Hand-over after Tuesday's visit to a firm that rents packaging machines to food packers, a season at a time.

They need an AC servo motor with holding brake, encoder and terminal box, one per machine axis: 2,500 a year. Machines move often. New crews jam them, overtighten belts and rewire them.

**Duty**
- 21 N m at standstill, 14 N m at 3,000 rpm, 70 N m peak; smooth film feed at creep speed.
- Shaft load 1,780 N radial at mid-length and 356 N axial. Bearings must last 10,000 h with both at 3,000 rpm.
- With power off, hold 30 N m without rocking.
- Air to 40 °C, no blower. Casing IP65, shaft exit IP64.
- The drive must hear of an overheating winding.

**What it meets**
- Flange 140 mm square, with the spigot and bolt circle of IEC FF165: spigot 130 j6 × 3.5 mm, four 11 mm holes on 165 mm, M10 bolts tightened from the motor side.
- Plain shaft end 24 k6 × 50 mm, M8 centre thread.
- 400 V drives giving 20 A continuous and 70 A peak, with 24 V for the brake. They read sine-cosine feedback and supply it with 8 V.
- A 14 mm power cable, which also carries earth, brake and temperature cores, and an 8 mm feedback cable.

**Room**
- Motors stand side by side, so nothing may be wider than the flange.
- At most 450 mm behind the mounting face, cable entries included, and 135 mm above the shaft axis.
- One fitter lifts it: 25 kg at most.

**On site**
- A motor must be exchanged without stripping or reclamping a cable core, or loosening a sealed cable entry. Nothing should go back the wrong way round.

**Money**
- Works cost below €700. They compare us with catalogue motors.

We have the usual motor maker's shop: machining, grinding, winding, resin, painting and assembly. Suppliers cover forgings, profiles, sheet metal, castings of every sort, plastics, rubber, electronics and heat treatment.

# The design

## What the loads come to

Shaft power is 14 N m × 314 rad/s = 4.4 kW. The radial load acts 25 mm ahead of the mounting face. With bearing centres 26.5 and 302 mm behind it, the front bearing carries 1,780 × 327/275.5 = 2,110 N and the rear one 330 N.

## 21 N m inside a 140 mm square

The flange limits the diameter, so torque has to come from length and magnet strength. A stator bore of 70 mm and a 140 mm stack need an air-gap shear of 2T/(πD²L) = 19.5 kPa at 21 N m, which is reasonable without a blower.

| Choice | Taken | Rejected, at the brief's limits |
|---|---|---|
| Magnets | NdFeB, 140 mm stack | Ferrite has about a third of the flux: a 420 mm stack and a motor near 690 mm, against 450 |
| Housing | Aluminium, 3.8 kg | The same section in iron weighs 10.1 kg and brings the motor past 25 kg |
| Box | On top, cables out to the rear | On the side it passes the flange's width; a gland on the roof reaches 143 mm above the axis, against 135 |
| Located bearing | Rear | Front: over the 265 mm to the brake's seat and 70 K, aluminium outgrows steel by 0.20 mm, beside a brake gap of 0.3 |
| Brake | Permanent magnet, hub fixed to the shaft | Spring-applied on a splined hub: the spline's play lets the load rock |

Twelve tooth coils and ten poles allow needle winding and short end turns, which saves labour against an inserted distributed winding. Each coil has 34 turns of two 0.9 mm wires. I estimate 16 A at standstill and 58 A at peak. With 25 turns it would draw 22 A, beyond the drive.

Twelve slots and ten poles cog every 360/60 = 6°. The rotor is therefore five packs, each turned 1.2° from the last.

## Heat without a blower

At 3,000 rpm the stator flux turns at 250 Hz. Sheets of 0.35 mm M270-35A keep iron loss near 120 W, an estimate. The rotor sees steady flux, so cheaper 0.5 mm M400-50A serves there.

The stack is shrunk into the housing, which also carries heat away. The loosest pair has 0.17 mm of interference. At 100 °C the housing outgrows the steel by 0.11 mm, which leaves 0.06 mm. Over 6.5 mm walls that is about 3.4 MPa, or more than 1,000 N m of grip at a friction of 0.1.

One thermistor bead on a coil of each phase warns the drive.

## Shaft, bearings and overtightened belts

- **Front:** a 6307 (33.5 kN) lasts (33.5/2.11)³ million turns, or 22,000 h. A 6207 (27 kN) gives 11,600 h, and a belt 10% too tight takes it below 10,000.
- **Rear:** a 6204 (13.5 kN) takes the 356 N thrust plus about 180 N from the front wave spring. Its equivalent load is about 1.02 kN, which gives 13,000 h.
- **Shaft:** the weakest section is the 23.4 mm relief groove at the mounting face. It sees 35 MPa in bending and 28 MPa in torsion at 70 N m, before notch effects. Even with both tripled for the notch, √(105² + 3 × 84²) = 180 MPa stays below the 280 MPa or so that C45 bears in reversed bending, so C45 is enough.

The front outer ring slides, and an O-ring in its seat resists creep.

## Brake and encoder under the box

The winding leads rise just behind the stator, so the box must begin there, and it needs about 125 mm of housing to seal on. A flat rear shield at the bearing would end the housing too early. The shield is instead a cup that reaches 60 mm into the housing. The brake bolts to its front, the bearing sits in its floor and the encoder lies inside.

The bought brake holds 36 N m. Its keyed hub is shrunk on: 36 N m at 14 mm radius is 2,570 N on 14 × 3 mm of key, or 61 MPa. With an H7 bore the loosest shrink is 0.03 − 0.021 − 0.0065 = 0.0025 mm, so the hub needs a closer bore. Slotted shims set the gap.

## Rewiring at every site

The cables enter through glands on the lid and end in plug-in terminals. The fitter removes four lid screws, unplugs three terminals and undoes the earth screw. Lid, glands and cables come away together. A post on the base stops a reversed lid from seating, and the plugs are keyed.

Inside, three phase leads and the thermistor pair rise through the front grommet. The brake pair and encoder cable rise through two open grommets further back. The earth screw goes into the housing itself, past no board or plug.

## Making 2,500 a year for €700 each

Cost decides against a billet flange: 140 × 140 × 41 mm is 2.2 kg of aluminium, mostly turned to chips. It also favours an extruded housing over a cored casting.

| Piece | Material | Process | What that asks of the shape |
|---|---|---|---|
| Housing | 6063-T6 | Extruded, milled, bored | Constant section; four corner channels clear M10 socket heads by 4.5 mm |
| Front flange | A356 | Gravity die cast, machined | Draft, stock on both sides |
| Rear shield, rear cover, box base, lid, entry plate | A380 | Pressure die cast, machined | Draft; 0.6 mm stock on machined faces |
| Shaft | C45 | Turned, seats ground | Relief grooves at shoulders |
| Stator and rotor sheets | M270-35A, M400-50A | Stamped, bonded | One outline per stack |
| End caps | PPS-GF40 | Injection moulded | Even walls, 1° draft |
| Slot liners, wedges | PET | Die cut; liners folded | Flat blanks |
| Balance rings | 6061-T6 | Turned from tube | Plain rings |
| Bearing retainer | S235 | Laser cut, tapped | Flat plate |
| Three box gaskets | NBR | Die cut | Flat; metal stops set the squeeze |
| Winding and terminal boards | FR4 | Circuit boards | Flat, drilled |
| Rating plate and two labels | PET | Die cut | Flat foil |

We buy bearings, brake, encoder, magnets, seals, connectors, glands and standard hardware.

## Building on the shaft

The 80 mm front bearing cannot pass the 70 mm stator bore, and that sets the order:

1. Wind and impregnate the stator, then shrink the warm housing over it.
2. Build the rotor on the shaft; add the brake hub, shield with brake magnet, and rear bearing.
3. Stand the shaft on its rear end, lower the housing over the rotor and screw it to the shield.
4. Shrink on the front bearing and fit the flange.
5. Fit box base, encoder and cover, then board, plugs and lid.

The shaft seal is changed with the flange off. The encoder is reached from the rear cover.

## Check against the brief

| Target | Verdict |
|---|---|
| 21, 14 and 70 N m; drive current | To be tested; estimated 16 A and 58 A |
| Smooth creep speed | To be tested |
| Bearings 10,000 h | Met in calculated fatigue life: 22,000 h front, 13,000 h rear; grease life to be tested |
| Hold 30 N m without rocking | Not shown: rated 36 N m, but the maker must state the hot torque; below 30 N m it takes a larger brake. Hub bore to be closed up; hot holding torque to be tested |
| 40 °C air, no blower | To be tested |
| IP65, shaft IP64 | To be tested |
| Overheating signal | Met: three beads in series |
| Flange, shaft end, bolt access | Met: spigot 130 j6 × 3.5, four 11 mm holes on 165 mm; 24 k6 × 50, M8; bolt heads clear by 4.5 mm |
| Drive supplies, feedback and cables | Met: 24 V brake, 8 V sine-cosine encoder, M25 and M16 glands with 16 and 9 mm bores for 14 and 8 mm cables |
| Width 140 mm | Met: 140 |
| 450 mm behind the face | Met: 408.5, gland plug included |
| 135 mm above the axis | Met: 120.4 |
| 25 kg | Met: 19.4 kg design mass; piece estimates add to 20.6 |
| Exchange without touching cores or sealed entries | Met |
| Lid and plugs only one way | Met |
| €700 | Not costed; extruded housing, cast flange and needle-wound coils serve it, but quotes and shop times must be added up before release |

These weak spots stay open:

- The encoder may reach 113 °C against its 115 °C rating, so it is the first thing to measure. It needs a higher rating, or a heat calculation that shows more room.
- The NBR gasket under the box may see 100 °C, about its lasting limit; it must change to FKM.
- The 60 A power connectors have little above the 58 A peak, and the drive can give 70 A: fit larger ones, or set its limit below 60 A.
- The tightest stator fit, 0.31 mm, could stress the cold housing to 170 MPa if the stack did not yield at all. That is about the alloy's yield strength, so the stack's give must be worked out, and the sheets' 0.11 mm band narrowed if that is too little. The first batch needs checking too.

design.py (build123d, millimetres) builds the pieces and their assembly, and ends with product, the parts list, where each made piece names the folder of its shop programs. Its other words: bodies: what moves as one, the first standing still; joins: how the copies of a body hold; joints: a tree, each at 0 in the pose drawn; cables: drawn only; order: each copy with the way it comes from, and how far; show: about six seconds of the product at work; stands: false if it is held, hung or bolted down; mounted: what a wall, door or bench holds; part_of: the larger machine; in_place: wound, tied or threaded where it sits; yearly: how many are made in a year; spec: the ratings, loads, sizes and flows of such a product; drives: what moves each axis; tools: tool points with their payload; tolerances: datums, sizes and fits that matter, by piece. Part 1 of 2:

FILE: design.py
"""AC servo motor: 140 mm flange, 21 N m, 3000 rpm, with holding brake, encoder and terminal box.

Round pieces are drawn along their Z, which points to the rear; their X points up. A name that
ends in _AT is a distance behind the flange face. The box's pieces are drawn upright.
"""
from functools import cache
from math import atan2, cos, degrees, pi, radians, sin, tan

from build123d import *


# ---- Fits, threads and seals
SLIP, REGISTER_PLAY = 0.04, 0.05  # play of a slip fit and of a register (JS7/js6 about it), off the shaft
SHRINK, HUB_SHRINK = 0.08, 0.03  # interference of the balance rings and of the brake's hub
STATOR_SHRINK = 0.2  # interference of the stack in the housing, which outgrows it when hot
STACK_BAND = (-0.015, 0.095)  # on the stack's outside: a new die blanks near the low end, and wears toward the high
K5, BORE_OVER = 0.01, 0.01  # bearing seats: over size on the shaft, and in the bore
END_BAND, FRONT_BAND, REAR_BAND = (0.002, 0.015), (0.002, 0.013), (0.002, 0.011)  # ISO 286: 24 k6, 35 k5 and 20 k5
FRONT_SEAT_BAND, REAR_SEAT_BAND = (0, 0.019), (0, 0.025)  # ISO 286: 80 H6 for the sliding ring, 47 H7 for the clamped one
SPIGOT_BAND = (-0.011, 0.014)  # ISO 286: 130 j6
LEAD_IN = 0.5
EDGE_BREAK = 0.3  # on cut edges that a hand meets
PITCH = {3: 0.5, 4: 0.7, 5: 0.8, 8: 1.25}
CLEAR = {3: 3.4, 4: 4.5, 5: 5.5}
CAP_HEAD = {3: (5.5, 2.5), 4: (7, 3), 5: (8.5, 4)}  # ISO 4762: head and key
DRILL_POINT = 140
CORD, GROOVE_W, GROOVE_DEPTH = 2, 2.7, 1.6  # O-rings
GASKET_T, GASKET_GAP = 2, 1.5  # as cut, and as clamped down to the milled stops
DRAFT = 2
SKIM = 0.6  # machining stock on pressure die castings

# ---- Front flange
FLANGE, FLANGE_T, FLANGE_CORNER = 140, 12, 5
SPIGOT_D, SPIGOT_H = 130, 3.5  # IEC 60072 FF165: spigot 130 j6
MOUNT_PCD, MOUNT_D = 165, 11  # IEC 60072 FF165
RECESS_D, RECESS_AT, RECESS_SLOPE, RECESS_R = 91, 8, 8, 4
BOSS_D, BOSS_AT, BOSS_BORE = 48, 3, 32
TIE_PCD, TIE_ANGLE, TIE_SINK_D, TIE_SINK = 143, 30, 10, 5.4  # the four M5 at each end
FRONT_REGISTER, REGISTER_L, GROOVE_FROM = 122, 9, 3
WEB_AT, HUB_D, HUB_END_AT, RING_BORE = 16, 92, 37.5, 110
RIBS, RIB_T, RIB_HUB_AT, RIB_RING_AT = 6, 4, 28, 20.5
FLANGE_STOCK = 1.5
DOWEL_D, DOWEL_L, DOWEL_R, DOWEL_ANGLE = 4, 10, 68.5, 248  # ISO 2338

# ---- Housing
BODY, BODY_L, BODY_R = 138, 355, 1.5
EAR, EAR_BEVEL, CHANNEL = 44, 4, 55  # corner channels: wall, edge bevel and floor, from the middle
RIM_T = 6  # rim of the rear shield
HOUSING_END_AT = BODY_L - RIM_T
HOUSING_L = HOUSING_END_AT - FLANGE_T
RAW_BORE, REAR_REGISTER, VOID_D, VOID_ANGLE = 120, 126, 8, 60
TIE_THREAD, TIE_DRILL = 12, 15

# ---- Stator
STATOR_D, STATOR_BORE, CORE_AT, CORE_L = 125, 70, 60, 140
STATOR_GAUGE, ROTOR_GAUGE = 0.35, 0.5  # the stator's flux turns at 250 Hz, the rotor's stands still
STATOR_COUNT, ROTOR_COUNT, CORE_END_AT = round(CORE_L / STATOR_GAUGE), round(CORE_L / ROTOR_GAUGE), CORE_AT + CORE_L
SLOTS, TOOTH_W, SLOT_MOUTH, SLOT_TOP, SLOT_FLOOR = 12, 11, 3.4, 37.8, 56
HALF_PITCH = 180 / SLOTS
# The liner stands out of the stack and folds under the wedge: 3.5 of creepage from copper to iron at the ends and along the slot
LINER_T, LINER_R, LINER_OVER, LINER_MOUTH = 0.25, 0.5, 3.5, SLOT_MOUTH + 0.2
WEDGE_W, WEDGE_T = 7.8, 1
CAP_T, CAP_H, CAP_D, CAP_WALL, CAP_BAR, CAP_EDGE_R = 5, 16, 121, 2, TOOTH_W - 0.1, 1.5
CAP_RING_R, CAP_LIP_R, CAP_LIP_H, CAP_FLOOR, CAP_CHANNEL = 57.5, 36, 11.5, 2.5, 5.6
COIL_FROM, COIL_TO, NEEDLE_LANE = 39, 54, 3.2  # the winding needle is 2.7 wide
TAIL_D, TAIL_R, TAIL_SIDE, TAIL_HOLE = 1.8, 43, 4, 2.1  # coil ends
RING_D, RING_ID, RING_T = 120, 74, 2  # winding board
RING_AT = CORE_END_AT + CAP_H
PHASE_PAD_R, PHASE_PAD_X, PHASE_HOLE = 55, (-14, -6, 2), 2.4
SENSOR, SENSOR_COILS, SENSOR_HOLE = (3, 5, 7), (0, 4, 8), 4.5  # a bead on one coil of each phase
SENSOR_R, SENSOR_LINK_R, SENSOR_AT = COIL_TO + SENSOR[0] / 2, CAP_RING_R - 1.1, CORE_END_AT + CAP_T + 0.5

# ---- Rotor
ROTOR_D, ROTOR_BORE, VENT_D, VENT_PCD = 60, 35, 6, 48
POLES, ROWS, MAGNET_T, POLE_COVER, ROW_TURN, BANDAGE_T = 10, 5, 4, 0.85, 1.2, 0.3
ROW_L, ROW_SHEETS = CORE_L / ROWS, ROTOR_COUNT // ROWS
MAGNET_L = ROW_L - 0.4
POLE_RIB_W, POLE_RIB_H = 2.6, 1  # each magnet lies between two ribs
CORE_KEY, CORE_KEY_L, CORE_KEY_DEPTH, NOTCH_PLAY = 5, 125, 3, 0.1  # DIN 6885 A
NOTCH_FLOOR = ROTOR_BORE / 2 + CORE_KEY - CORE_KEY_DEPTH + 0.3
NOTCH_ANGLES = [360 / ROWS * row - (row - (ROWS - 1) / 2) * ROW_TURN for row in range(ROWS)]  # a notch a pack: the skew
BALANCE_D, BALANCE_T = 66, 6

# ---- Bearings, brake and encoder
FRONT_BEARING, FRONT_BEARING_AT = (35, 80, 21), 16  # 6307: 22,000 h at 1780 N and 3000 rpm
REAR_BEARING, REAR_BEARING_AT = (20, 47, 14), 295  # 6204
FRONT_SEAT_D, REAR_SEAT_D = FRONT_BEARING[1] + BORE_OVER, REAR_BEARING[1] + BORE_OVER
FRONT_BEARING_END_AT = FRONT_BEARING_AT + FRONT_BEARING[2]
REAR_BEARING_END_AT = REAR_BEARING_AT + REAR_BEARING[2]
CREEP_RING_AT = FRONT_BEARING_AT + 6  # an O-ring keeps the sliding outer ring from turning in its seat
CREEP_GROOVE_D = FRONT_BEARING[1] + 2 * GROOVE_DEPTH + 0.2
SEAL, SEAL_AT = (30, 42, 7), 5.5  # DIN 3760, open toward the machine
SEAL_CONE_D, SEAL_CONE = 27.3, 20  # DIN 3760: lead-in on the shaft
WAVE_D, WAVE_ID, WAVE_T, WAVE_AT, WAVES, WAVE_PRELOAD = 79, 70, 0.7, 14, 4, 0.2
BRAKE_D, BRAKE_L, BRAKE_SEAT_AT, BRAKE_BORE, BRAKE_GAP = 100, 32, 292, 44, 0.3
BRAKE_PCD, BRAKE_THREAD, PILOT_D, PILOT_H = 80, 10, 52, 3
SHIM_W, SHIM_L, SHIM_T = 12, 14, 0.5  # slotted, behind the magnet: exchanged from the side once the gap is gauged
BRAKE_AT = BRAKE_SEAT_AT - SHIM_T - BRAKE_L
OUTLET_R, OUTLET_ANGLE, OUTLET_D, OUTLET_L, OUTLET_HOLE = 39, 22, 8, 7, 12  # the brake's leads leave through the shield
ARMATURE_AT, ARMATURE_L, ARMATURE_BORE, ARMATURE_HUB_D, ARMATURE_T = 236, 26, 28, 41, 5
BRAKE_CLIP_AT = ARMATURE_AT + ARMATURE_L
KEY_W, KEY_H, KEY_L, KEY_DEPTH, KEY_AT = 8, 7, 22, 4, ARMATURE_AT + ARMATURE_L / 2 + 0.5  # DIN 6885 A
BRAKE_CLIP, REAR_CLIP = (28, 26.6, 1.5), (20, 19, 1.2)  # DIN 471: shaft, groove, thickness
RETAINER_D, RETAINER_ID, RETAINER_T, RETAINER_PCD, RETAINER_ANGLE = 72, 41, 5, 60, 60
NIP = 0.2  # the rear bearing stands proud of its hub, so that the retainer clamps it
ENCODER_D, ENCODER_L, ENCODER_AT, ENCODER_SCREW_AT = 50, 28, 318, 340
ARM_PCD, ARM_T, ARM_W = 62, 0.5, 10
ARM_AT = REAR_BEARING_END_AT + RETAINER_T

# ---- Shaft
SHAFT_D, SHAFT_L, SHAFT_CHAMFER = 24, 50, 1
CENTRE_D, CENTRE_THREAD, CENTRE_DRILL = 14, 19, 25  # DIN 332 DS M8
SHAFT_END_AT, COLLAR_D, NECK_D, REAR_SHOULDER_D = 315, 44, 34.6, 26
TRACK_END_AT, COLLAR_END_AT = FRONT_BEARING_AT - 1, CORE_AT - BALANCE_T
TAPER_D, TAPER_L, TAPER_SLOPE, TAPER_CENTRE = 9.25, 11, 0.1, 10.5  # encoder taper 1:10
TAPER_THREAD, TAPER_DRILL = 22, 26
RELIEF_W, RELIEF_DEPTH = 2, 0.3
SHAFT_STEPS = [  # diameter, where it ends, whether it is ground
    (SHAFT_D + K5, 0, True),
    (SEAL[0], TRACK_END_AT, True),
    (FRONT_BEARING[0] + K5, FRONT_BEARING_END_AT, True),
    (COLLAR_D, COLLAR_END_AT, False),
    (ROTOR_BORE, CORE_END_AT + BALANCE_T + 2, True),
    (NECK_D, ARMATURE_AT, False),
    (ARMATURE_BORE + HUB_SHRINK, BRAKE_CLIP_AT + 5, True),
    (REAR_SHOULDER_D, REAR_BEARING_AT, False),
    (REAR_BEARING[0] + K5, SHAFT_END_AT, True),
]
SHAFT_GROOVES = [  # from, width, diameter at the root
    (-RELIEF_W, RELIEF_W, SHAFT_D - 2 * RELIEF_DEPTH),
    (TRACK_END_AT - RELIEF_W, RELIEF_W, SEAL[0] - 2 * RELIEF_DEPTH),
    (FRONT_BEARING_END_AT - RELIEF_W, RELIEF_W, FRONT_BEARING[0] - 2 * RELIEF_DEPTH),
    (COLLAR_END_AT, RELIEF_W, ROTOR_BORE - 2 * RELIEF_DEPTH),
    (ARMATURE_AT, RELIEF_W, ARMATURE_BORE - 2 * RELIEF_DEPTH),
    (BRAKE_CLIP_AT, BRAKE_CLIP[2] + 0.1, BRAKE_CLIP[1]),
    (REAR_BEARING_AT, RELIEF_W, REAR_BEARING[0] - 2 * RELIEF_DEPTH),
    (REAR_BEARING_END_AT, REAR_CLIP[2] + 0.1, REAR_CLIP[1]),
]

# ---- Rear shield and cover, from the housing's end
CUP_FLOOR = BRAKE_SEAT_AT - HOUSING_END_AT
CUP_WEB, CUP_WALL, CUP_BORE, CUP_DRAFT, CUP_HUB_D = 5, 4, 94, 1.5, 57
CUP_SEAT, CUP_HUB = REAR_BEARING_AT - HOUSING_END_AT, REAR_BEARING_END_AT - NIP - HOUSING_END_AT
CUP_RING_BORE, CUP_BOSS_D, CUP_RIB_T, CUP_RIB_H = 117, 10, 3, 7
COVER_D, COVER_T, COVER_PCD, COVER_SPIGOT, COVER_SPIGOT_L, COVER_WALL = 120, 4, 110, 98, 8, 4.5
COVER_THREAD, COVER_DRILL, COVER_BOSS_H = 7.5, 9.5, 7

# ---- Terminal box; its y runs from its front face
BOX_AT, BOX_W, BOX_L, BOX_R = 224, 72, 130, 1.5
BASE_H, BASE_FLOOR, BASE_RIM = 6.7, 2.5, 4
SEAT_DEPTH, SEAT_PLAY, SEAT_R = 0.3, 0.5, 10  # the base's bare seat, milled on the housing
KEY_POST_Y, KEY_POST_D, KEY_POST_H, KEY_RIB_W, KEY_RIB_TO = 120, 5, 12, 3, 11  # a lid put on backward stands on the post
LID_SCREW_X, LID_SCREW_Y, NOTCH_R, LEDGE = 31, (5.5, 122.5), 5, 5
LID_WALL, LID_EAVE, LID_ROOF, LID_NOSE, LID_SLOPE_TO, LID_EDGE_R = 3, 31, 38, 19.5, 31.5, 1
HOOD_FROM, HOOD_RAMP, HOOD_TO, HOOD_H, HOOD_UNDER = 105, 5, 150, 42, 5
HOOD_WALL, THROAT_W = 5, 43
STOP_R, FACED_D, ENTRY_STOP_D, STOP_PLAY, BULGE = 4.5, 20, 5.2, 0.2, 0.7  # stops under the screws, and room for the rubber
ENTRY_T, ENTRY_INSET, ENTRY_BOSS_R = 6, 2, 4.4
ENTRY_SCREWS = [(-29, 9.5), (29, 9.5), (0, 37)]  # x and height
ENTRY_THREAD, ENTRY_DRILL = 7, 9
GLANDS = [(25, 13, 21), (16, -15.5, 20)]  # EN 60423 thread, x and height seen from the rear
GLAND_PITCH = 1.5
BASE_SCREWS = [(x, y) for x in (-26, 26) for y in (20, 58, 109)]
BASE_THREAD, BASE_DRILL = 7.4, 8.8
LEAD_SLOT, LEAD_Y, SIGNAL_HOLE, SIGNAL_Y = (38, 10.5), 18, 18, 104
LEAD_BORE, SIGNAL_BORE = 6.5, 14.5  # the plugs pass through the seated grommets
GROMMET_LIP, GROMMET_BEAD, GROMMET_T, GROMMET_ROOM = 2, 0.5, 1.5, 3
EARTH, EARTH_PAD, EARTH_H, EARTH_WASHER = (-18.5, 101.5), 11, 4, (10, 5.3, 0.6)  # M5, through the base into the housing
LUG_D, LUG_T, LUG_REACH, LUG_H = 10, 0.8, 7.5, 7
BOARD_W, BOARD_L, BOARD_T, BOARD_Y, BOARD_H = 60, 68, 1.6, 62, 10
BOARD_SCREWS = [(-25.5, -29.5), (25.5, -29.5), (-25.5, 21), (25.5, 10.5)]
BOARD_HOLE_D, BOARD_BOSS_D = 3.2, 7
POWER_X, SIGNAL_X = -12, 18  # the board's 400 V side and its low-voltage side
CONNECTORS = {  # poles, pitch, x and y on the board, depth, height
    "Power header": (3, 10.16, POWER_X, -17, 13, 13),
    "Brake header": (2, 3.96, 13, -20, 6, 7),
    "Thermistor header": (2, 2.54, 23.5, -20, 6, 7),
    "Encoder header": (8, 2.54, SIGNAL_X, 21.5, 6, 7),
    "Supply header": (3, 10.16, POWER_X, 4, 13, 13),
    "Control header": (4, 3.81, SIGNAL_X + 1, -3, 7.5, 7),
    "Feedback header": (8, 2.54, SIGNAL_X, 30.5, 6, 7),
}
# The machine's cables come through the lid and end in plug-in terminals, so that the lid comes away with its glands tight
TERMINALS = {  # header, depth, height; 15 at least is clear behind each wire entry
    "Power terminal": ("Supply header", 20, 15),
    "Control terminal": ("Control header", 11, 10),
    "Encoder terminal": ("Feedback header", 9, 9),
}
PIN_HOLE = {10.16: 2.4, 3.96: 1.2, 3.81: 1.2, 2.54: 1}  # by pitch
HEADER_WALL, PLUG_H, PLUG_GRIP, POWER_PLUG, POWER_ENTRY = 1.2, 4, 0.02, (18, 15), 5
PHASE_WIRE, BRAKE_WIRE, SENSOR_WIRE, SIGNAL_CABLE = 3, 1.6, 1.2, 4

# ---- Foils, left blank
FOIL = 0.2
PLATE_L, PLATE_H, PLATE_AT, PLATE_UP = 76, 33, 254, 2
TRIANGLE_L, TRIANGLE_H, TRIANGLE_AT, TRIANGLE_UP = 30, 23, 325, 4
ROUND_LABEL_D, ROUND_LABEL_AT = 21, 26

# ---- Heights above the floor
AXIS_Z = FLANGE / 2
TOP_Z = AXIS_Z + BODY / 2
SEAT_Z = TOP_Z - SEAT_DEPTH
BASE_Z = SEAT_Z + GASKET_GAP
LID_Z = BASE_Z + BASE_H + GASKET_GAP
BOARD_TOP_Z = BASE_Z + BOARD_H + BOARD_T


# ======== Helpers

def lean(height, angle=DRAFT):
    """How far a drafted wall moves over its height."""
    return height * tan(radians(angle))


def polar(r, angle):
    return r * cos(radians(angle)), r * sin(radians(angle))


def circle_of(pcd, count, start=0):
    return [polar(pcd / 2, start + 360 * k / count) for k in range(count)]


def figure(points, plane=Plane.XY):
    """A closed figure; a third number rounds that corner."""
    with BuildSketch(plane) as sketch:
        Polygon(*[p[:2] for p in points], align=None)
        for p in points:
            if len(p) > 2:
                fillet(sketch.vertices().sort_by_distance((*p[:2], 0))[0], p[2])
    return sketch.sketch


def half_section(points):
    """Radius and z, to be revolved about Z."""
    return figure(points, Plane.XZ)


def both_sides(points):
    """The right half of a figure, and its mirror image."""
    return [*points, *[(-p[0], *p[1:]) for p in reversed(points)]]


def drilled(d, depth):
    """A blind hole down from z = 0, with the drill's point."""
    with BuildPart() as hole:
        revolve(half_section([(0, 0), (d / 2, 0), (d / 2, -depth), (0, -depth - lean(d / 2, 90 - DRILL_POINT / 2))]), Axis.Z)
    return hole.part


def tapped(d, thread, depth):
    with BuildPart() as hole:
        add(drilled(d - PITCH[d], depth))
        Cylinder(d / 2, thread, align=(Align.CENTER, Align.CENTER, Align.MAX))
    return hole.part


def tube(outside, bore, length):
    with BuildPart() as part:
        with BuildSketch():
            Circle(outside / 2)
            Circle(bore / 2, mode=Mode.SUBTRACT)
        extrude(amount=length)
    return part.part


def rim_at(part, axis, level):
    """The outer edges of the flat face at that level."""
    return part.faces().filter_by(axis).filter_by_position(axis, level - 0.01, level + 0.01)[0].outer_wire().edges()


def register(bore, root, way):
    """Outline of a spigot with its O-ring groove, from its shoulder at root."""
    r, floor = (bore - REGISTER_PLAY) / 2, bore / 2 - GROOVE_DEPTH
    a, b = root + way * GROOVE_FROM, root + way * (GROOVE_FROM + GROOVE_W)
    return [(r, root), (r, a), (floor, a), (floor, b), (r, b)]


def body_outline():
    """The housing's section: four flats and four corner channels."""
    flat = BODY / 2
    corner = [(flat, EAR - EAR_BEVEL), (flat - EAR_BEVEL, EAR), (CHANNEL, EAR)]
    corner += [(y, x) for x, y in reversed(corner)]
    turns = [(1, 0), (0, 1), (-1, 0), (0, -1)]
    return [(x * c - y * s, x * s + y * c, BODY_R) for c, s in turns for x, y in corner]


FLIP = Rot(180, 0, 0)
MOUNT_HOLES, TIES = circle_of(MOUNT_PCD, 4, 45), circle_of(TIE_PCD, 4, TIE_ANGLE)
DOWEL = polar(DOWEL_R, DOWEL_ANGLE)
DOWEL_DEPTH, DOWEL_BORE = DOWEL_L / 2 + 0.5, DOWEL_D - 0.02  # reamed under size in the housing, for a drive fit
OUTLET = polar(OUTLET_R, OUTLET_ANGLE)
BRAKE_SCREWS = circle_of(BRAKE_PCD, 4, 45)
RETAINER_SCREWS = circle_of(RETAINER_PCD, 3, RETAINER_ANGLE)
ARM_SCREWS = circle_of(ARM_PCD, 2, 90)
COVER_SCREWS, JACK_HOLES = circle_of(COVER_PCD, 4, 45), circle_of(COVER_PCD, 2, 90)
LID_SCREWS = [(side * LID_SCREW_X, y) for side in (-1, 1) for y in LID_SCREW_Y]
SLOT_ANGLES = [2 * HALF_PITCH * k for k in range(SLOTS)]
TOOTH_ANGLES = [a + HALF_PITCH for a in SLOT_ANGLES]


# ======== Front flange

def flange_outline(grow=0):
    a, b = FLANGE / 2 + grow, FLANGE / 2 - FLANGE_CORNER + lean(grow, 22.5)
    return [(a, b), (b, a), (-b, a), (-a, b), (-a, -b), (-b, -a), (b, -a), (a, -b)]


FLANGE_BORE = [  # from the hub's end to the boss
    (FRONT_SEAT_D / 2 + LEAD_IN, HUB_END_AT), (FRONT_SEAT_D / 2, HUB_END_AT - LEAD_IN),
    (FRONT_SEAT_D / 2, WAVE_AT), (SEAL[1] / 2 + LEAD_IN, WAVE_AT), (SEAL[1] / 2, WAVE_AT - LEAD_IN),
    (SEAL[1] / 2, SEAL_AT), (BOSS_BORE / 2, SEAL_AT), (BOSS_BORE / 2, BOSS_AT - 1)]
FLANGE_MOUTHS = [(RECESS_D / 2, -SPIGOT_H), (BOSS_BORE / 2, BOSS_AT)]  # radius and z of the recess's rim and of the boss's bore


@cache
def flange_casting():
    """Gravity die casting, parted at the back of the plate."""
    s = FLANGE_STOCK
    face, back, hub, ring = -SPIGOT_H - s, FLANGE_T + s, HUB_END_AT + s, FLANGE_T + REGISTER_L + s
    bore, seal, seat = BOSS_BORE / 2 - s, SEAL[1] / 2 - s, FRONT_BEARING[1] / 2 - s
    with BuildPart() as casting:
        extrude(figure(flange_outline(s + lean(back + s)), Plane.XY.offset(back)), back + s, dir=(0, 0, -1), taper=DRAFT)
        Cylinder(RING_BORE / 2 + 3, 3 * back, mode=Mode.SUBTRACT)
        revolve(half_section([
            (SPIGOT_D / 2 + s + 2.5, -s), (SPIGOT_D / 2 + s + 0.3, -s, 1.5), (SPIGOT_D / 2 + s, face), (RECESS_D / 2 + lean(s, RECESS_SLOPE), face),
            (RECESS_D / 2 - lean(RECESS_AT + SPIGOT_H, RECESS_SLOPE), RECESS_AT, RECESS_R),
            (BOSS_D / 2 + lean(RECESS_AT - BOSS_AT, RECESS_SLOPE), RECESS_AT, 1.5), (BOSS_D / 2, BOSS_AT, 0.5),
            (bore - 0.3, BOSS_AT), (bore, SEAL_AT + s), (seal - 0.4, SEAL_AT + s, 1.5), (seal, WAVE_AT + s),
            (seat - 0.7, WAVE_AT + s, 1.5), (seat, hub), (HUB_D / 2, hub), (HUB_D / 2 + 1, WEB_AT, 3),
            (RING_BORE / 2 - 0.5, WEB_AT, 3), (RING_BORE / 2, ring),
            (FRONT_REGISTER / 2 + s, ring), (FRONT_REGISTER / 2 + s + 0.4, back, 1.5), (SPIGOT_D / 2 + s + 2.5, back)]), Axis.Z)
        with BuildPart(mode=Mode.PRIVATE) as rib:
            foot = RIB_T / 2 + lean(RIB_HUB_AT - FLANGE_T)
            extrude(figure(both_sides([(foot, FLANGE_T), (RIB_T / 2, RIB_HUB_AT)]), Plane.YZ), RING_BORE)
            extrude(half_section([(HUB_D / 2 - 1, FLANGE_T), (RING_BORE / 2 + 1, FLANGE_T), (RING_BORE / 2 + 1, RIB_RING_AT),
                                  (RING_BORE / 2 - 2, RIB_RING_AT), (HUB_D / 2 - 1, RIB_HUB_AT)]), RIB_T, both=True, mode=Mode.INTERSECT)
        with PolarLocations(0, RIBS):
            add(rib.part)
        fillet(casting.edges().filter_by(GeomType.LINE).filter_by_position(Axis.Z, WEB_AT - 0.01, WEB_AT + 0.01), 1.5)
    return casting.part


def make_front_flange():
    ring, r = FLANGE_T + REGISTER_L, (FRONT_REGISTER - REGISTER_PLAY) / 2
    with BuildPart() as flange:
        add(flange_casting())
        revolve(half_section([  # the rear side, turned
            (FLANGE, FLANGE_T), *register(FRONT_REGISTER, FLANGE_T, 1), (r, ring - 1.5), (r - 0.6, ring),
            (RING_BORE / 2 - 2, ring), (RING_BORE / 2 - 2, HUB_END_AT), *FLANGE_BORE, (0, BOSS_AT - 1),
            (0, 2 * HUB_END_AT), (FLANGE, 2 * HUB_END_AT)]), Axis.Z, mode=Mode.SUBTRACT)
        revolve(half_section([  # face and spigot, turned
            (FLANGE, 0), (SPIGOT_D / 2, 0), (SPIGOT_D / 2, LEAD_IN - SPIGOT_H), (SPIGOT_D / 2 - LEAD_IN, -SPIGOT_H),
            (0, -SPIGOT_H), (0, -FLANGE_T), (FLANGE, -FLANGE_T)]), Axis.Z, mode=Mode.SUBTRACT)
        with Locations((0, 0, CREEP_RING_AT)):
            Cylinder(CREEP_GROOVE_D / 2, GROOVE_W, mode=Mode.SUBTRACT)
        for mouth, z in FLANGE_MOUTHS:  # chamfers, turned
            revolve(half_section([(mouth + LEAD_IN, z), (mouth - LEAD_IN, z + 2 * LEAD_IN), (mouth - LEAD_IN, z)]), Axis.Z, mode=Mode.SUBTRACT)
        extrude(figure(flange_outline()), FLANGE, both=True, mode=Mode.INTERSECT)
        chamfer(rim_at(flange, Axis.Z, 0) + rim_at(flange, Axis.Z, FLANGE_T), EDGE_BREAK)
        with Locations(*[Pos(*p) * side for p in MOUNT_HOLES for side in (FLIP, Pos(0, 0, FLANGE_T))]):
            CounterSinkHole(MOUNT_D / 2, MOUNT_D / 2 + EDGE_BREAK, FLANGE_T, 90)
        with Locations(*[Pos(*p) * FLIP for p in TIES]):
            CounterBoreHole(CLEAR[5] / 2, TIE_SINK_D / 2, TIE_SINK)
            CounterSinkHole(CLEAR[5] / 2, TIE_SINK_D / 2 + EDGE_BREAK, TIE_SINK, 90)
        with Locations((*DOWEL, FLANGE_T)):
            add(drilled(DOWEL_D + 0.1, DOWEL_DEPTH), mode=Mode.SUBTRACT)
    return flange.part


# ======== Housing

HOUSING_BORE = [  # from the rear: register, stator seat, shoulder, front register
    (REAR_REGISTER / 2 + 0.6, HOUSING_L), (REAR_REGISTER / 2, HOUSING_L - 1.5),
    (REAR_REGISTER / 2, CORE_END_AT - FLANGE_T + 4), (STATOR_D / 2, CORE_END_AT - FLANGE_T + 2),
    (STATOR_D / 2, CORE_AT - FLANGE_T), (FRONT_REGISTER / 2, CORE_AT - FLANGE_T),
    (FRONT_REGISTER / 2, 1.5), (FRONT_REGISTER / 2 + 0.6, 0)]
BOX_ON_HOUSING = BOX_AT - FLANGE_T
HOUSING_SLOT = tuple(v + 2 * GROMMET_ROOM for v in LEAD_SLOT)
HOUSING_HOLE = SIGNAL_HOLE + 2 * GROMMET_ROOM


def make_housing():
    top = Plane((BODY / 2 - SEAT_DEPTH, 0, BOX_ON_HOUSING), x_dir=(0, 1, 0), z_dir=(1, 0, 0))
    with BuildPart() as housing:
        with BuildSketch():
            add(figure(body_outline()))
            with Locations(*circle_of(TIE_PCD, 4, VOID_ANGLE)):
                Circle(VOID_D / 2, mode=Mode.SUBTRACT)
        extrude(amount=HOUSING_L)
        revolve(half_section([(0, HOUSING_L), *HOUSING_BORE, (0, 0)]), Axis.Z, mode=Mode.SUBTRACT)
        for end in (FLIP, Pos(0, 0, HOUSING_L)):
            with Locations(*[Pos(*p) * end for p in TIES]):
                add(tapped(5, TIE_THREAD, TIE_DRILL), mode=Mode.SUBTRACT)
            with Locations(Pos(*DOWEL) * end):
                add(drilled(DOWEL_BORE, DOWEL_DEPTH + 1), mode=Mode.SUBTRACT)
        with BuildSketch(top):  # runs out at the rear end
            with Locations((0, -SEAT_PLAY)):
                RectangleRounded(BOX_W + 2 * SEAT_PLAY, BOX_L + 2 * SEAT_R, SEAT_R, align=(Align.CENTER, Align.MIN))
        extrude(amount=SEAT_DEPTH, mode=Mode.SUBTRACT)
        with BuildSketch(top):
            with Locations(EARTH):
                Circle(5 / 2)  # M5
            with Locations((0, LEAD_Y)):
                SlotOverall(*HOUSING_SLOT)
            with Locations((0, SIGNAL_Y)):
                Circle(HOUSING_HOLE / 2)
        extrude(amount=-BODY / 4, mode=Mode.SUBTRACT)
        with Locations(*[top.location * Pos(*p) for p in BASE_SCREWS]):
            add(tapped(4, BASE_THREAD, BASE_DRILL), mode=Mode.SUBTRACT)
    return housing.part


# ======== Rear shield and cover

SHIELD_BORE = [  # from the hub's end to the brake's pilot
    (REAR_SEAT_D / 2 + LEAD_IN, CUP_HUB), (REAR_SEAT_D / 2, CUP_HUB - LEAD_IN),
    (REAR_SEAT_D / 2, CUP_SEAT), (RETAINER_ID / 2, CUP_SEAT), (RETAINER_ID / 2, CUP_FLOOR - PILOT_H - 1)]
SHIELD_MOUTH = [
    (COVER_SPIGOT / 2 + 0.6, RIM_T), (COVER_SPIGOT / 2, RIM_T - 1.5),
    (COVER_SPIGOT / 2, RIM_T - COVER_SPIGOT_L - 1), (COVER_SPIGOT / 2 - 1.5, RIM_T - COVER_SPIGOT_L - 2.5)]
CUP_WINDOW_Z = BOX_AT + SIGNAL_Y - HOUSING_END_AT
WINDOW_R, WINDOW_WALL = 47, 5  # seat of the grommet in the cup's wall
RETAINER_THREAD, RETAINER_DRILL = 8, 10


@cache
def shield_casting():
    """Pressure die casting, parted at the front of the rim."""
    s, floor, r = SKIM, CUP_FLOOR + CUP_WEB, CUP_BORE / 2
    front, hub, seat = CUP_FLOOR - PILOT_H - s, CUP_HUB + s, REAR_BEARING[1] / 2 - s
    with BuildPart() as casting:
        extrude(figure(body_outline(), Plane.XY.offset(-s)), RIM_T + s)
        draft(casting.faces().sort_by(Axis.Z)[1:-1], Plane.XY, DRAFT)
        fillet(casting.edges().group_by(Axis.Z)[-1], 0.8)
        with BuildSketch(Plane.XY.offset(-REGISTER_L)):
            Circle(REAR_REGISTER / 2 - 2)
        extrude(amount=2 * REGISTER_L, mode=Mode.SUBTRACT)
        revolve(half_section([
            (RETAINER_ID / 2 - s - 0.3, front), (RETAINER_ID / 2 - s, CUP_SEAT + s), (seat - 0.3, CUP_SEAT + s, 0.8), (seat + 0.2, hub),
            (CUP_HUB_D / 2, hub), (CUP_HUB_D / 2 + 0.6, floor, 1.5), (r, floor, 2), (r + lean(RIM_T - floor, CUP_DRAFT), RIM_T),
            (REAR_REGISTER / 2 + 2, RIM_T), (REAR_REGISTER / 2 + 2, -s), (REAR_REGISTER / 2 + s + 0.2, -s, 0.8), (REAR_REGISTER / 2 + s - 0.1, -REGISTER_L),
            (CUP_RING_BORE / 2 + 0.5, -REGISTER_L), (CUP_RING_BORE / 2, 1, 1.2), (r + CUP_WALL + lean(-floor, CUP_DRAFT), 1, 1.2),
            (r + CUP_WALL - 0.2, CUP_FLOOR - s, 2.5), (PILOT_D / 2 + s + 0.2, CUP_FLOOR - s, 0.8), (PILOT_D / 2 + s, front)]), Axis.Z)
        with BuildSketch(Plane.XY.offset(floor - 1)):  # bosses of the retainer, tied to the hub
            with Locations(*RETAINER_SCREWS):
                Circle(CUP_BOSS_D / 2 + 0.2)
        extrude(amount=hub - floor + 1, taper=DRAFT)
        with BuildSketch(Plane.XY.offset(floor - 1)):
            with PolarLocations((r + CUP_HUB_D / 2) / 2, 4):
                Rectangle(r - CUP_HUB_D / 2 + 3, CUP_RIB_T + 0.8)
        extrude(amount=CUP_RIB_H + 1, taper=3)
        fillet(casting.edges().filter_by(GeomType.LINE).filter_by_position(Axis.Z, floor - 0.01, floor + 0.01), 1)
        with BuildSketch(Plane.XY.offset(2)):  # bridges for the cover's screws
            with PolarLocations(COVER_PCD / 2 + 0.5, 4, 45):
                Rectangle(CUP_BOSS_D + 1, CUP_BOSS_D - 1)
        extrude(amount=-COVER_BOSS_H - 2, taper=3)
        with Locations(*[(*p, hub) for p in RETAINER_SCREWS], *[(*p, RIM_T) for p in COVER_SCREWS]):  # cored for the drill
            Cone(1.15, 1.5, COVER_THREAD, align=(Align.CENTER, Align.CENTER, Align.MAX), mode=Mode.SUBTRACT)
        with Locations(*[(*polar(RETAINER_PCD / 2 + 1, RETAINER_ANGLE + 120 * k), CUP_FLOOR - s) for k in range(3)]):
            Cone(3, 2.6, 3.5, align=(Align.CENTER, Align.CENTER, Align.MIN), mode=Mode.SUBTRACT)
    return casting.part


def make_rear_shield():
    r, pilot, front = (REAR_REGISTER - REGISTER_PLAY) / 2, (PILOT_D - SLIP) / 2, CUP_FLOOR - PILOT_H
    with BuildPart() as shield:
        add(shield_casting())
        revolve(half_section([  # register, rim and brake seat, turned
            (BODY, 0), *register(REAR_REGISTER, 0, -1), (r, 1.5 - REGISTER_L), (r - 0.6, -REGISTER_L), (r - 0.6, CUP_FLOOR),
            (pilot, CUP_FLOOR), (pilot, front + LEAD_IN), (pilot - LEAD_IN, front), (0, front), (0, 2 * front), (BODY, 2 * front)]),
            Axis.Z, mode=Mode.SUBTRACT)
        revolve(half_section([  # cover seat, hub and bearing seat, bored
            (0, RIM_T), *SHIELD_MOUTH, (RETAINER_D / 2 + 1, SHIELD_MOUTH[-1][1]), (RETAINER_D / 2 + 1, CUP_HUB), *SHIELD_BORE,
            (0, front - 1)]), Axis.Z, mode=Mode.SUBTRACT)
        with Locations(*TIES, *BRAKE_SCREWS):
            Hole(CLEAR[5] / 2)
        with Locations(DOWEL):
            Hole((DOWEL_D + 0.1) / 2)
        with Locations(OUTLET):
            Hole(OUTLET_HOLE / 2)
        with Locations(*[(*p, CUP_HUB) for p in RETAINER_SCREWS]):
            add(tapped(4, RETAINER_THREAD, RETAINER_DRILL), mode=Mode.SUBTRACT)
        with Locations(*[(*p, RIM_T) for p in COVER_SCREWS]):
            add(tapped(4, COVER_THREAD, COVER_DRILL), mode=Mode.SUBTRACT)
        with BuildSketch(Plane.YZ.offset(RETAINER_D / 2)):
            with Locations((0, CUP_WINDOW_Z)):
                Circle(SIGNAL_HOLE / 2)
        extrude(amount=BODY / 2, mode=Mode.SUBTRACT)
    return shield.part


@cache
def cover_casting():
    s, r, inner = SKIM, COVER_SPIGOT / 2, COVER_SPIGOT / 2 - COVER_WALL
    with BuildPart() as casting:
        revolve(half_section([
            (0, COVER_T), (COVER_D / 2 - lean(COVER_T + s), COVER_T, 1), (COVER_D / 2, -s), (r + s + 0.2, -s, 0.8),
            (r + s - 0.1, -COVER_SPIGOT_L), (inner + 0.5, -COVER_SPIGOT_L), (inner, 1, 1.5), (0, 1)]), Axis.Z)
    return casting.part


def make_rear_cover():
    r = (COVER_SPIGOT - REGISTER_PLAY) / 2
    with BuildPart() as cover:
        add(cover_casting())
        revolve(half_section([(COVER_D, 0), *register(COVER_SPIGOT, 0, -1), (r, 1.5 - COVER_SPIGOT_L),
                              (r - 0.6, -COVER_SPIGOT_L), (COVER_D, -COVER_SPIGOT_L)]), Axis.Z, mode=Mode.SUBTRACT)
        with Locations(*COVER_SCREWS):
            Hole(CLEAR[4] / 2)
        with Locations(*JACK_HOLES):
            Hole(4 / 2)  # M4: two of its own screws jack the cover out of its O-ring
    return cover.part


def make_bearing_retainer():
    with BuildPart() as retainer:
        add(tube(RETAINER_D, RETAINER_ID, RETAINER_T))
        with Locations(*RETAINER_SCREWS):
            Hole(CLEAR[4] / 2)
        with Locations(*ARM_SCREWS):
            Hole(3 / 2)  # M3
    return retainer.part


# ======== Rotor

def shaft_outline(stock=0):
    """Radius and z from the front end to the rear; stock is left on the ground seats."""
    points, start, last = [], -SHAFT_L, 0
    for k, (d, end, ground) in enumerate(SHAFT_STEPS):
        r, after = d / 2 + stock * ground, SHAFT_STEPS[k + 1][0] if k + 1 < len(SHAFT_STEPS) else 0
        c, angle = {0: (SHAFT_CHAMFER, 45), 1: ((d - SEAL_CONE_D) / 2, SEAL_CONE)}.get(k, (LEAD_IN, 45))
        points += [(d / 2 - c, start), (r, start + lean(c + r - d / 2, 90 - angle))] if d > last else [(r, start)]
        if d < after:
            points += [(r, end)]
        elif d - after < 2 * LEAD_IN:
            points += [(r, end - 1), (after / 2, end)]
        else:
            points += [(r, end - LEAD_IN - r + d / 2), (d / 2 - LEAD_IN, end)]
        start, last = end, d
    return [p for k, p in enumerate(points) if k == 0 or p != points[k - 1]]


def make_shaft():
    with BuildPart() as shaft:
        revolve(half_section([(0, -SHAFT_L), *shaft_outline(), (0, SHAFT_END_AT)]), Axis.Z)
        for start, width, root in SHAFT_GROOVES:
            with Locations((0, 0, start)):
                add(tube(COLLAR_D + 2, root, width), mode=Mode.SUBTRACT)
        with Locations(Pos(0, 0, -SHAFT_L) * FLIP):
            add(tapped(8, CENTRE_THREAD, CENTRE_DRILL), mode=Mode.SUBTRACT)
            CounterSinkHole(1, CENTRE_D / 2, CENTRE_THREAD, 60)
        with Locations((0, 0, SHAFT_END_AT)):
            add(tapped(5, TAPER_THREAD, TAPER_DRILL), mode=Mode.SUBTRACT)
            Cone((TAPER_D - TAPER_L * TAPER_SLOPE) / 2, TAPER_D / 2, TAPER_L, align=(Align.CENTER, Align.CENTER, Align.MAX), mode=Mode.SUBTRACT)
            CounterSinkHole(1, TAPER_CENTRE / 2, TAPER_L, 60)
        with BuildSketch(Plane.YZ.offset(ROTOR_BORE / 2 - CORE_KEY_DEPTH)):
            with Locations((0, CORE_AT + CORE_L / 2)):
                SlotOverall(CORE_KEY_L, CORE_KEY, rotation=90)
        with BuildSketch(Plane.YZ.offset(ARMATURE_BORE / 2 - KEY_DEPTH)):
            with Locations((0, KEY_AT)):
                SlotOverall(KEY_L, KEY_W, rotation=90)
        extrude(amount=COLLAR_D, mode=Mode.SUBTRACT)
    return shaft.part


def make_rotor_lamination():
    with BuildPart() as sheet:
        with BuildSketch():
            Circle(ROTOR_D / 2)
            with PolarLocations(ROTOR_D / 2, POLES):
                Rectangle(2 * POLE_RIB_H, POLE_RIB_W)
            Circle((ROTOR_BORE + SLIP) / 2, mode=Mode.SUBTRACT)
            with Locations(*[Rot(0, 0, a) for a in NOTCH_ANGLES]):
                Rectangle(NOTCH_FLOOR, CORE_KEY + NOTCH_PLAY, align=(Align.MIN, Align.CENTER), mode=Mode.SUBTRACT)
            with Locations(*circle_of(VENT_PCD, POLES, 180 / POLES)):
                Circle(VENT_D / 2, mode=Mode.SUBTRACT)
        extrude(amount=ROTOR_GAUGE)
    return sheet.part


def make_magnet():
    r, arc = ROTOR_D / 2 + SLIP / 2, POLE_COVER * 360 / POLES
    with BuildPart() as magnet:
        across = Plane.XZ.rotated((0, 0, -arc / 2))
        revolve(figure([(r, 0), (ROTOR_D / 2 + MAGNET_T, 0), (ROTOR_D / 2 + MAGNET_T, MAGNET_L), (r, MAGNET_L)], across), Axis.Z, arc)
    return magnet.part


def make_bandage():
    return tube(ROTOR_D + 2 * (MAGNET_T + BANDAGE_T), ROTOR_D + 2 * MAGNET_T, CORE_L)


def make_balance_ring():
    with BuildPart() as ring:
        add(tube(BALANCE_D, ROTOR_BORE - SHRINK, BALANCE_T))
        chamfer(ring.edges().filter_by(GeomType.CIRCLE), LEAD_IN)
    return ring.part


def parallel_key(width, height, length):
    """DIN 6885 A."""
    with BuildPart() as key:
        with BuildSketch(Plane.YZ):
            SlotOverall(length, width, rotation=90)
        extrude(amount=height)
    return key.part


# ======== Stator

def slot_half_width(r):
    """The teeth have parallel flanks."""
    return lean(r, HALF_PITCH) - TOOTH_W / 2 / cos(radians(HALF_PITCH))


def slot_room():
    side = [(r, slot_half_width(r), LINER_R + LINER_T) for r in (SLOT_TOP, SLOT_FLOOR)]
    return [*side, *[(x, -y, r) for x, y, r in reversed(side)]]


def slot_outline():
    mouth = [(STATOR_BORE / 2 - 2, SLOT_MOUTH / 2), (SLOT_TOP, SLOT_MOUTH / 2)]
    return [*mouth, *slot_room(), *[(x, -y) for x, y in reversed(mouth)]]


def make_stator_lamination():
    with BuildPart() as sheet:
        with BuildSketch():
            Circle((STATOR_D + STATOR_SHRINK) / 2)
            Circle(STATOR_BORE / 2, mode=Mode.SUBTRACT)
            with PolarLocations(0, SLOTS):
                add(figure(slot_outline()), mode=Mode.SUBTRACT)
        extrude(amount=STATOR_GAUGE)
    return sheet.part


def make_slot_liner():
    with BuildPart() as liner:
        with BuildSketch() as section:
            add(figure(slot_room()))
            offset(section.sketch, -LINER_T, mode=Mode.SUBTRACT)
            with Locations((SLOT_TOP, 0)):
                Rectangle(4 * LINER_T, LINER_MOUTH, mode=Mode.SUBTRACT)
        extrude(amount=CORE_L + 2 * LINER_OVER)
    return liner.part


def make_slot_wedge():
    with BuildPart() as wedge:
        Box(CORE_L + 2 * LINER_OVER, WEDGE_W, WEDGE_T, align=(Align.MIN, Align.CENTER, Align.MIN))
    return wedge.part


def make_end_cap():
    """Covers the ends of the teeth, backs the liners, and turns the wire over two rounded ridges between its lips and its wall."""
    r, draft = CAP_RING_R, lean(CAP_H, 1)
    with BuildPart() as cap:
        revolve(half_section([(r, 0), (CAP_D / 2, 0), (CAP_D / 2 - lean(CAP_FLOOR, 1), CAP_FLOOR), (r + CAP_WALL + draft, CAP_FLOOR, 0.5),
                              (r + CAP_WALL, CAP_H), (r + draft, CAP_H)]), Axis.Z)
        with BuildPart(mode=Mode.PRIVATE) as bar:
            extrude(half_section([(CAP_LIP_R, 0), (CAP_LIP_R + CAP_WALL + draft, 0), (CAP_LIP_R + CAP_WALL, CAP_LIP_H),
                                  (CAP_LIP_R + draft, CAP_LIP_H)]), CAP_BAR, both=True)
            extrude(figure(both_sides([(CAP_BAR / 2, 0), (CAP_BAR / 2 - draft, CAP_H)]), Plane.YZ), CAP_D, mode=Mode.INTERSECT)
            ridge = [(CAP_BAR / 2, 0), (CAP_BAR / 2 - lean(CAP_T, 1), CAP_T, CAP_EDGE_R), (CAP_CHANNEL / 2, CAP_T, 0.6),
                     (CAP_CHANNEL / 2 - 0.1, CAP_FLOOR, 0.6)]
            extrude(figure(both_sides(ridge), Plane.YZ.offset(CAP_LIP_R + 1)), r - CAP_LIP_R, dir=(1, 0, 0))
        with PolarLocations(0, SLOTS, HALF_PITCH):
            add(bar.part)
    return cap.part


def make_coil():
    """34 turns of two 0.9 mm wires in hand on one tooth, and their two ends; all twelve are wound the same way. One solid"""
    window, corner = TOOTH_W / 2 + LINER_T, CAP_EDGE_R + LINER_T
    with BuildPart() as coil:
        for r in (COIL_FROM, COIL_TO):
            build = lean(r, HALF_PITCH) - NEEDLE_LANE / 2 / cos(radians(HALF_PITCH)) - window
            with BuildSketch(Plane.YZ.offset(r)):
                with Locations((0, CORE_L / 2)):
                    RectangleRounded(2 * (window + build), CORE_L + 2 * (CAP_T + build), build + corner)
        loft(ruled=True)
        with BuildSketch(Plane.YZ):
            with Locations((0, CORE_L / 2)):
                RectangleRounded(2 * window, CORE_L + 2 * CAP_T, corner)
        extrude(amount=STATOR_D, mode=Mode.SUBTRACT)
        with BuildSketch(Plane.XY.offset(CORE_L + CAP_T + 2)):
            with Locations((TAIL_R, TAIL_SIDE), (TAIL_R, -TAIL_SIDE)):
                Circle(TAIL_D / 2)
        extrude(amount=CAP_H + RING_T - CAP_T - 1)
    return coil.part


def poles_of(name):
    """x of each pole of a connector on the terminal board."""
    poles, pitch, x = CONNECTORS[name][:3]
    return [x + pitch * (k - (poles - 1) / 2) for k in range(poles)]


def tail_places(angle):
    c, s = polar(1, angle)
    return [(TAIL_R * c - side * s, TAIL_R * s + side * c) for side in (-TAIL_SIDE, TAIL_SIDE)]


PHASE_PADS = [((PHASE_PAD_R ** 2 - x ** 2) ** 0.5, x) for x in PHASE_PAD_X]


def make_winding_board():
    with BuildPart() as board:
        add(tube(RING_D, RING_ID, RING_T))
        with Locations(*[p for a in TOOTH_ANGLES for p in tail_places(a)]):
            Hole(TAIL_HOLE / 2)
        with Locations(*PHASE_PADS):
            Hole(PHASE_HOLE / 2)
        with Locations(polar(SENSOR_R, HALF_PITCH)):
            Hole(SENSOR_HOLE / 2)
    return board.part


def make_thermistor():
    with BuildPart() as sensor:
        with BuildSketch():
            RectangleRounded(*SENSOR[:2], 1, align=(Align.MIN, Align.CENTER))
        extrude(amount=SENSOR[2])
    return sensor.part


# ======== Terminal box

def box_outline(inset, notch, end=BOX_L, corner=1.5, bay=3.5):
    """The base's outline drawn in by inset, passing inside the four lid screws at a distance of notch."""
    x, pad = BOX_W / 2 - inset, LID_SCREW_X - notch
    a, b = LID_SCREW_Y[0] + notch, LID_SCREW_Y[1] - notch
    return both_sides([(pad, inset, corner), (pad, a, bay), (x, a, corner), (x, b, corner), (pad, b, bay), (pad, end - inset, corner)])


POCKET_NOTCH = NOTCH_R + LID_WALL
SEALED_L = HOUSING_END_AT - BOX_AT - 1  # the lower gasket lies on the housing alone, and ends before the shield's seam


def sole_outline(grow=0, **radii):
    """The base stands on its sole, inside the lower gasket."""
    return box_outline(BASE_RIM + BULGE - grow, POCKET_NOTCH + BULGE - grow, SEALED_L, **radii)


@cache
def base_casting():
    """Parted at its underside, with stock on both gasket faces, the sole, the lid's four stops and the earth pad."""
    s, foot = SKIM, (Align.CENTER, Align.CENTER, Align.MIN)
    with BuildPart() as casting:
        with BuildSketch(Plane.XY.offset(-s)):
            with Locations((0, BOX_L / 2)):
                RectangleRounded(BOX_W + 2 * lean(BASE_H + s), BOX_L + 2 * lean(BASE_H + s), BOX_R + lean(BASE_H + s))
        extrude(amount=BASE_H + GASKET_GAP + 2 * s, taper=DRAFT)
        extrude(figure(box_outline(-3, STOP_R + s), Plane.XY.offset(BASE_H + s)), 2 * GASKET_GAP, dir=(0, 0, 1), taper=-DRAFT, mode=Mode.SUBTRACT)
        extrude(figure(box_outline(BASE_RIM, POCKET_NOTCH), Plane.XY.offset(BASE_H + s)), BASE_H + s - BASE_FLOOR, dir=(0, 0, -1), taper=5,
                mode=Mode.SUBTRACT)
        with Locations(*[(x, BOARD_Y + y, BASE_FLOOR) for x, y in BOARD_SCREWS]):
            Cone(BOARD_BOSS_D / 2 + 0.3, BOARD_BOSS_D / 2, BOARD_H - BASE_FLOOR, align=foot)
        with Locations((*EARTH, BASE_FLOOR)):
            Cone(EARTH_PAD / 2 + 0.2, EARTH_PAD / 2, EARTH_H + s - BASE_FLOOR, align=foot)
        with Locations((0, KEY_POST_Y, BASE_FLOOR)):
            Cone(KEY_POST_D / 2 + 0.4, KEY_POST_D / 2, KEY_POST_H - BASE_FLOOR, align=foot)
        fillet(casting.faces().filter_by(Plane.XY).sort_by(Axis.Z)[1].edges(), 1)
        extrude(figure(sole_outline(s), Plane.XY.offset(-s)), GASKET_GAP, dir=(0, 0, -1), taper=5)
    return casting.part

def make_box_base():
    with BuildPart() as base:
        add(base_casting())
        split(bisect_by=Plane.XY.offset(-GASKET_GAP))
        with BuildSketch():  # lower gasket face, milled round the sole
            Rectangle(2 * BOX_W, 3 * BOX_L)
            add(figure(sole_outline()), mode=Mode.SUBTRACT)
        extrude(amount=-GASKET_GAP, mode=Mode.SUBTRACT)
        with BuildSketch(Plane.XY.offset(BASE_H)):  # upper gasket face, milled between the stops
            add(figure(box_outline(-3, STOP_R)))
            add(figure(box_outline(BASE_RIM + 0.5, POCKET_NOTCH + 0.5)), mode=Mode.SUBTRACT)
        extrude(amount=BASE_H, mode=Mode.SUBTRACT)
        for spots, z in ((LID_SCREWS, BASE_H + GASKET_GAP), ([EARTH], EARTH_H)):  # stops and earth pad, faced
            with Locations(*[(*p, z) for p in spots]):
                Cylinder(FACED_D / 2, 2 * SKIM, align=(Align.CENTER, Align.CENTER, Align.MIN), mode=Mode.SUBTRACT)
        with BuildSketch():
            with Locations((0, LEAD_Y)):
                SlotOverall(*LEAD_SLOT)
            with Locations((0, SIGNAL_Y)):
                Circle(SIGNAL_HOLE / 2)
        extrude(amount=BASE_H, both=True, mode=Mode.SUBTRACT)
        with Locations(*BASE_SCREWS):
            Hole(CLEAR[4] / 2)
        with Locations(EARTH):
            Hole(CLEAR[5] / 2)
        with Locations(*LID_SCREWS):
            Hole(4 / 2)  # M4
        with Locations(*[(x, BOARD_Y + y) for x, y in BOARD_SCREWS]):
            Hole(3 / 2)  # M3
    return base.part


def hood_section(side=0, top=0, floor=-SKIM):
    """The lid seen from the rear, less a wall at the sides and at the top."""
    x, eave = BOX_W / 2 - side, LID_EAVE - lean(side, 22.5)
    shoulder = x - lean(eave)
    return both_sides([(x - lean(floor), floor), (shoulder, eave), (shoulder - (HOOD_H - top - eave), HOOD_H - top)])


def lid_notches(wall, floor):
    """The four notches for the screws, or the walls round them."""
    r = NOTCH_R + wall + lean(HOOD_H - LEDGE)
    with BuildPart() as notches:
        with BuildSketch(Plane.XY.offset(HOOD_H)):
            with Locations(*[(x * (1 + 10 / LID_SCREW_X), y - 10) for x, y in LID_SCREWS[::2]]):
                RectangleRounded(20 + 2 * r, 20 + 2 * r, r)
            with Locations(*[(x * (1 + 10 / LID_SCREW_X), y) for x, y in LID_SCREWS[1::2]]):
                SlotCenterToCenter(20, 2 * r)
        extrude(amount=floor - HOOD_H, taper=DRAFT)
    return notches.part


@cache
def lid_room():
    """What the core forms."""
    w, slope = LID_WALL, lean(LID_WALL, 16)
    with BuildPart() as room:
        extrude(figure(hood_section(w, w + 1, -5), Plane.XZ), HOOD_TO, dir=(0, 1, 0))
        extrude(figure([(w - lean(5), -5), (w + lean(LID_NOSE), LID_NOSE - 2 * slope), (LID_SLOPE_TO + slope, LID_ROOF - w),
                        (HOOD_FROM + 2, LID_ROOF - w), (HOOD_FROM + HOOD_RAMP + 2, HOOD_H - HOOD_WALL),
                        (BOX_L - w - lean(HOOD_H - HOOD_WALL), HOOD_H - HOOD_WALL), (BOX_L - w + lean(5), -5)], Plane.YZ),
                BOX_W, both=True, mode=Mode.INTERSECT)
        fillet([e for e in room.edges() if e.center().Z > -4], 1.2)
        add(lid_notches(w, -6), mode=Mode.SUBTRACT)
        with BuildSketch(Plane.XY.offset(LID_ROOF)):  # the rib that meets the base's post when the lid is turned round
            RectangleRounded(KEY_RIB_W + 2 * lean(LID_ROOF), 2 * (KEY_RIB_TO + lean(LID_ROOF)), 1 + lean(LID_ROOF))
        extrude(amount=-LID_ROOF - SKIM, taper=DRAFT, mode=Mode.SUBTRACT)
    return room.part


@cache
def hood_room():
    """What the slide forms: the hood's inside, and its throat between the rear notches."""
    end, floor, reach = HOOD_TO + 1, HOOD_UNDER + LID_WALL, BOX_L - 2 * LID_WALL - 1
    notch = LID_SCREW_Y[1] + NOTCH_R + LID_WALL + 1
    with BuildPart() as room:
        with BuildSketch(Plane.XZ.offset(-end)) as mouth:
            Polygon(*hood_section(HOOD_WALL, HOOD_WALL - 0.5, floor), align=None)
            with Locations(*ENTRY_SCREWS):
                Circle(ENTRY_BOSS_R, mode=Mode.SUBTRACT)
            fillet(mouth.vertices(), 1.6)
        extrude(amount=end - reach, taper=DRAFT)
        extrude(figure(both_sides([(THROAT_W / 2 - 0.5, reach - 1), (THROAT_W / 2, notch, 2), (BOX_W, notch), (BOX_W, end + 1)])),
                HOOD_H, dir=(0, 0, 1), mode=Mode.INTERSECT)
    return room.part


@cache
def lid_casting():
    with BuildPart() as casting:
        extrude(figure(hood_section(), Plane.XZ.offset(1)), HOOD_TO + 2, dir=(0, 1, 0))
        extrude(figure([(-lean(SKIM), -SKIM), (lean(LID_NOSE), LID_NOSE), (LID_SLOPE_TO, LID_ROOF), (HOOD_FROM, LID_ROOF),
                        (HOOD_FROM + HOOD_RAMP, HOOD_H), (HOOD_TO + SKIM, HOOD_H), (HOOD_TO + SKIM, HOOD_UNDER),
                        (BOX_L + lean(HOOD_UNDER), HOOD_UNDER), (BOX_L - lean(SKIM), -SKIM)], Plane.YZ),
                BOX_W, both=True, mode=Mode.INTERSECT)
        fillet([e for e in casting.edges() if e.center().Y < HOOD_TO - 1 and e.center().Z > HOOD_UNDER + 1], LID_EDGE_R)
        for cut in (lid_notches(0, LEDGE), lid_room(), hood_room()):
            add(cut, mode=Mode.SUBTRACT)
    return casting.part


def make_box_lid():
    with BuildPart() as lid:
        add(lid_casting())
        split(bisect_by=Plane.XY)
        split(bisect_by=Plane.XZ.offset(-HOOD_TO))
        chamfer(rim_at(lid, Axis.Z, 0) + rim_at(lid, Axis.Y, HOOD_TO), EDGE_BREAK)
        with Locations(*[(*p, LEDGE) for p in LID_SCREWS]):
            Hole(CLEAR[4] / 2, LEDGE)
        with Locations(*[Pos(x, HOOD_TO, z) * Rot(-90, 0, 0) for x, z in ENTRY_SCREWS]):
            add(tapped(3, ENTRY_THREAD, ENTRY_DRILL), mode=Mode.SUBTRACT)
    return lid.part


def entry_outline():
    return [(*p, 2) for p in hood_section(ENTRY_INSET, ENTRY_INSET - 0.5, HOOD_UNDER + 0.3)]


@cache
def entry_casting():
    """With stock on the gasket face and its three stops; the holes for the glands are cored."""
    s = SKIM
    with BuildPart() as casting:
        extrude(figure(entry_outline(), Plane.XY.offset(-s)), ENTRY_T + s, taper=DRAFT)
        with Locations(*[(*p, -s) for p in ENTRY_SCREWS]):
            Cone(ENTRY_STOP_D / 2 + 0.3, ENTRY_STOP_D / 2 + 0.5, GASKET_GAP, align=(Align.CENTER, Align.CENTER, Align.MAX))
        for d, x, y in GLANDS:
            r = (d - GLAND_PITCH) / 2 - s
            with Locations((x, y, -s)):
                Cone(r - 0.25, r + 0.25, ENTRY_T + s, align=(Align.CENTER, Align.CENTER, Align.MIN), mode=Mode.SUBTRACT)
    return casting.part


def make_entry_plate():
    with BuildPart() as plate:
        add(entry_casting())
        split(bisect_by=Plane.XY)
        with Locations(*ENTRY_SCREWS):
            Cylinder(ENTRY_STOP_D / 2, GASKET_GAP, align=(Align.CENTER, Align.CENTER, Align.MAX))
        for d, x, y in GLANDS:
            with Locations((x, y)):
                Hole(d / 2)
        with Locations(*ENTRY_SCREWS):
            Hole(CLEAR[3] / 2)
    return plate.part


def gasket_band(end):
    """Outer and inner edge of a box gasket."""
    return box_outline(0, STOP_R + STOP_PLAY, end), box_outline(BASE_RIM, POCKET_NOTCH, end)


def box_gasket(end):
    outer, inner = gasket_band(end)
    with BuildPart() as gasket:
        with BuildSketch():
            add(figure(outer))
            add(figure(inner), mode=Mode.SUBTRACT)
        extrude(amount=GASKET_T)
    return gasket.part


def make_base_gasket():
    return box_gasket(SEALED_L)


def make_lid_gasket():
    return box_gasket(BOX_L)


def make_entry_gasket():
    with BuildPart() as gasket:
        with BuildSketch():
            add(figure(entry_outline()))
            for d, x, y in GLANDS:
                with Locations((x, y)):
                    Circle(d / 2, mode=Mode.SUBTRACT)
            with Locations(*ENTRY_SCREWS):
                Circle((ENTRY_STOP_D + STOP_PLAY) / 2, mode=Mode.SUBTRACT)
        extrude(amount=GASKET_T)
    return gasket.part


def make_terminal_board():
    with BuildPart() as board:
        with BuildSketch():
            RectangleRounded(BOARD_W, BOARD_L, 2)
            with Locations(*BOARD_SCREWS):
                Circle(BOARD_HOLE_D / 2, mode=Mode.SUBTRACT)
            for name, (_, pitch, _, y, _, _) in CONNECTORS.items():
                with Locations(*[(x, y) for x in poles_of(name)]):
                    Circle(PIN_HOLE[pitch] / 2, mode=Mode.SUBTRACT)
        extrude(amount=BOARD_T)
    return board.part


# ======== Foils

def make_rating_plate():
    with BuildPart() as foil:
        with BuildSketch():
            RectangleRounded(PLATE_L, PLATE_H, 1)
        extrude(amount=FOIL)
    return foil.part


def triangle_outline():
    return [(-TRIANGLE_L / 2, 0, 1), (TRIANGLE_L / 2, 0, 1), (0, TRIANGLE_H, 1)]


def make_heat_label():
    with BuildPart() as foil:
        extrude(figure(triangle_outline()), FOIL)
    return foil.part
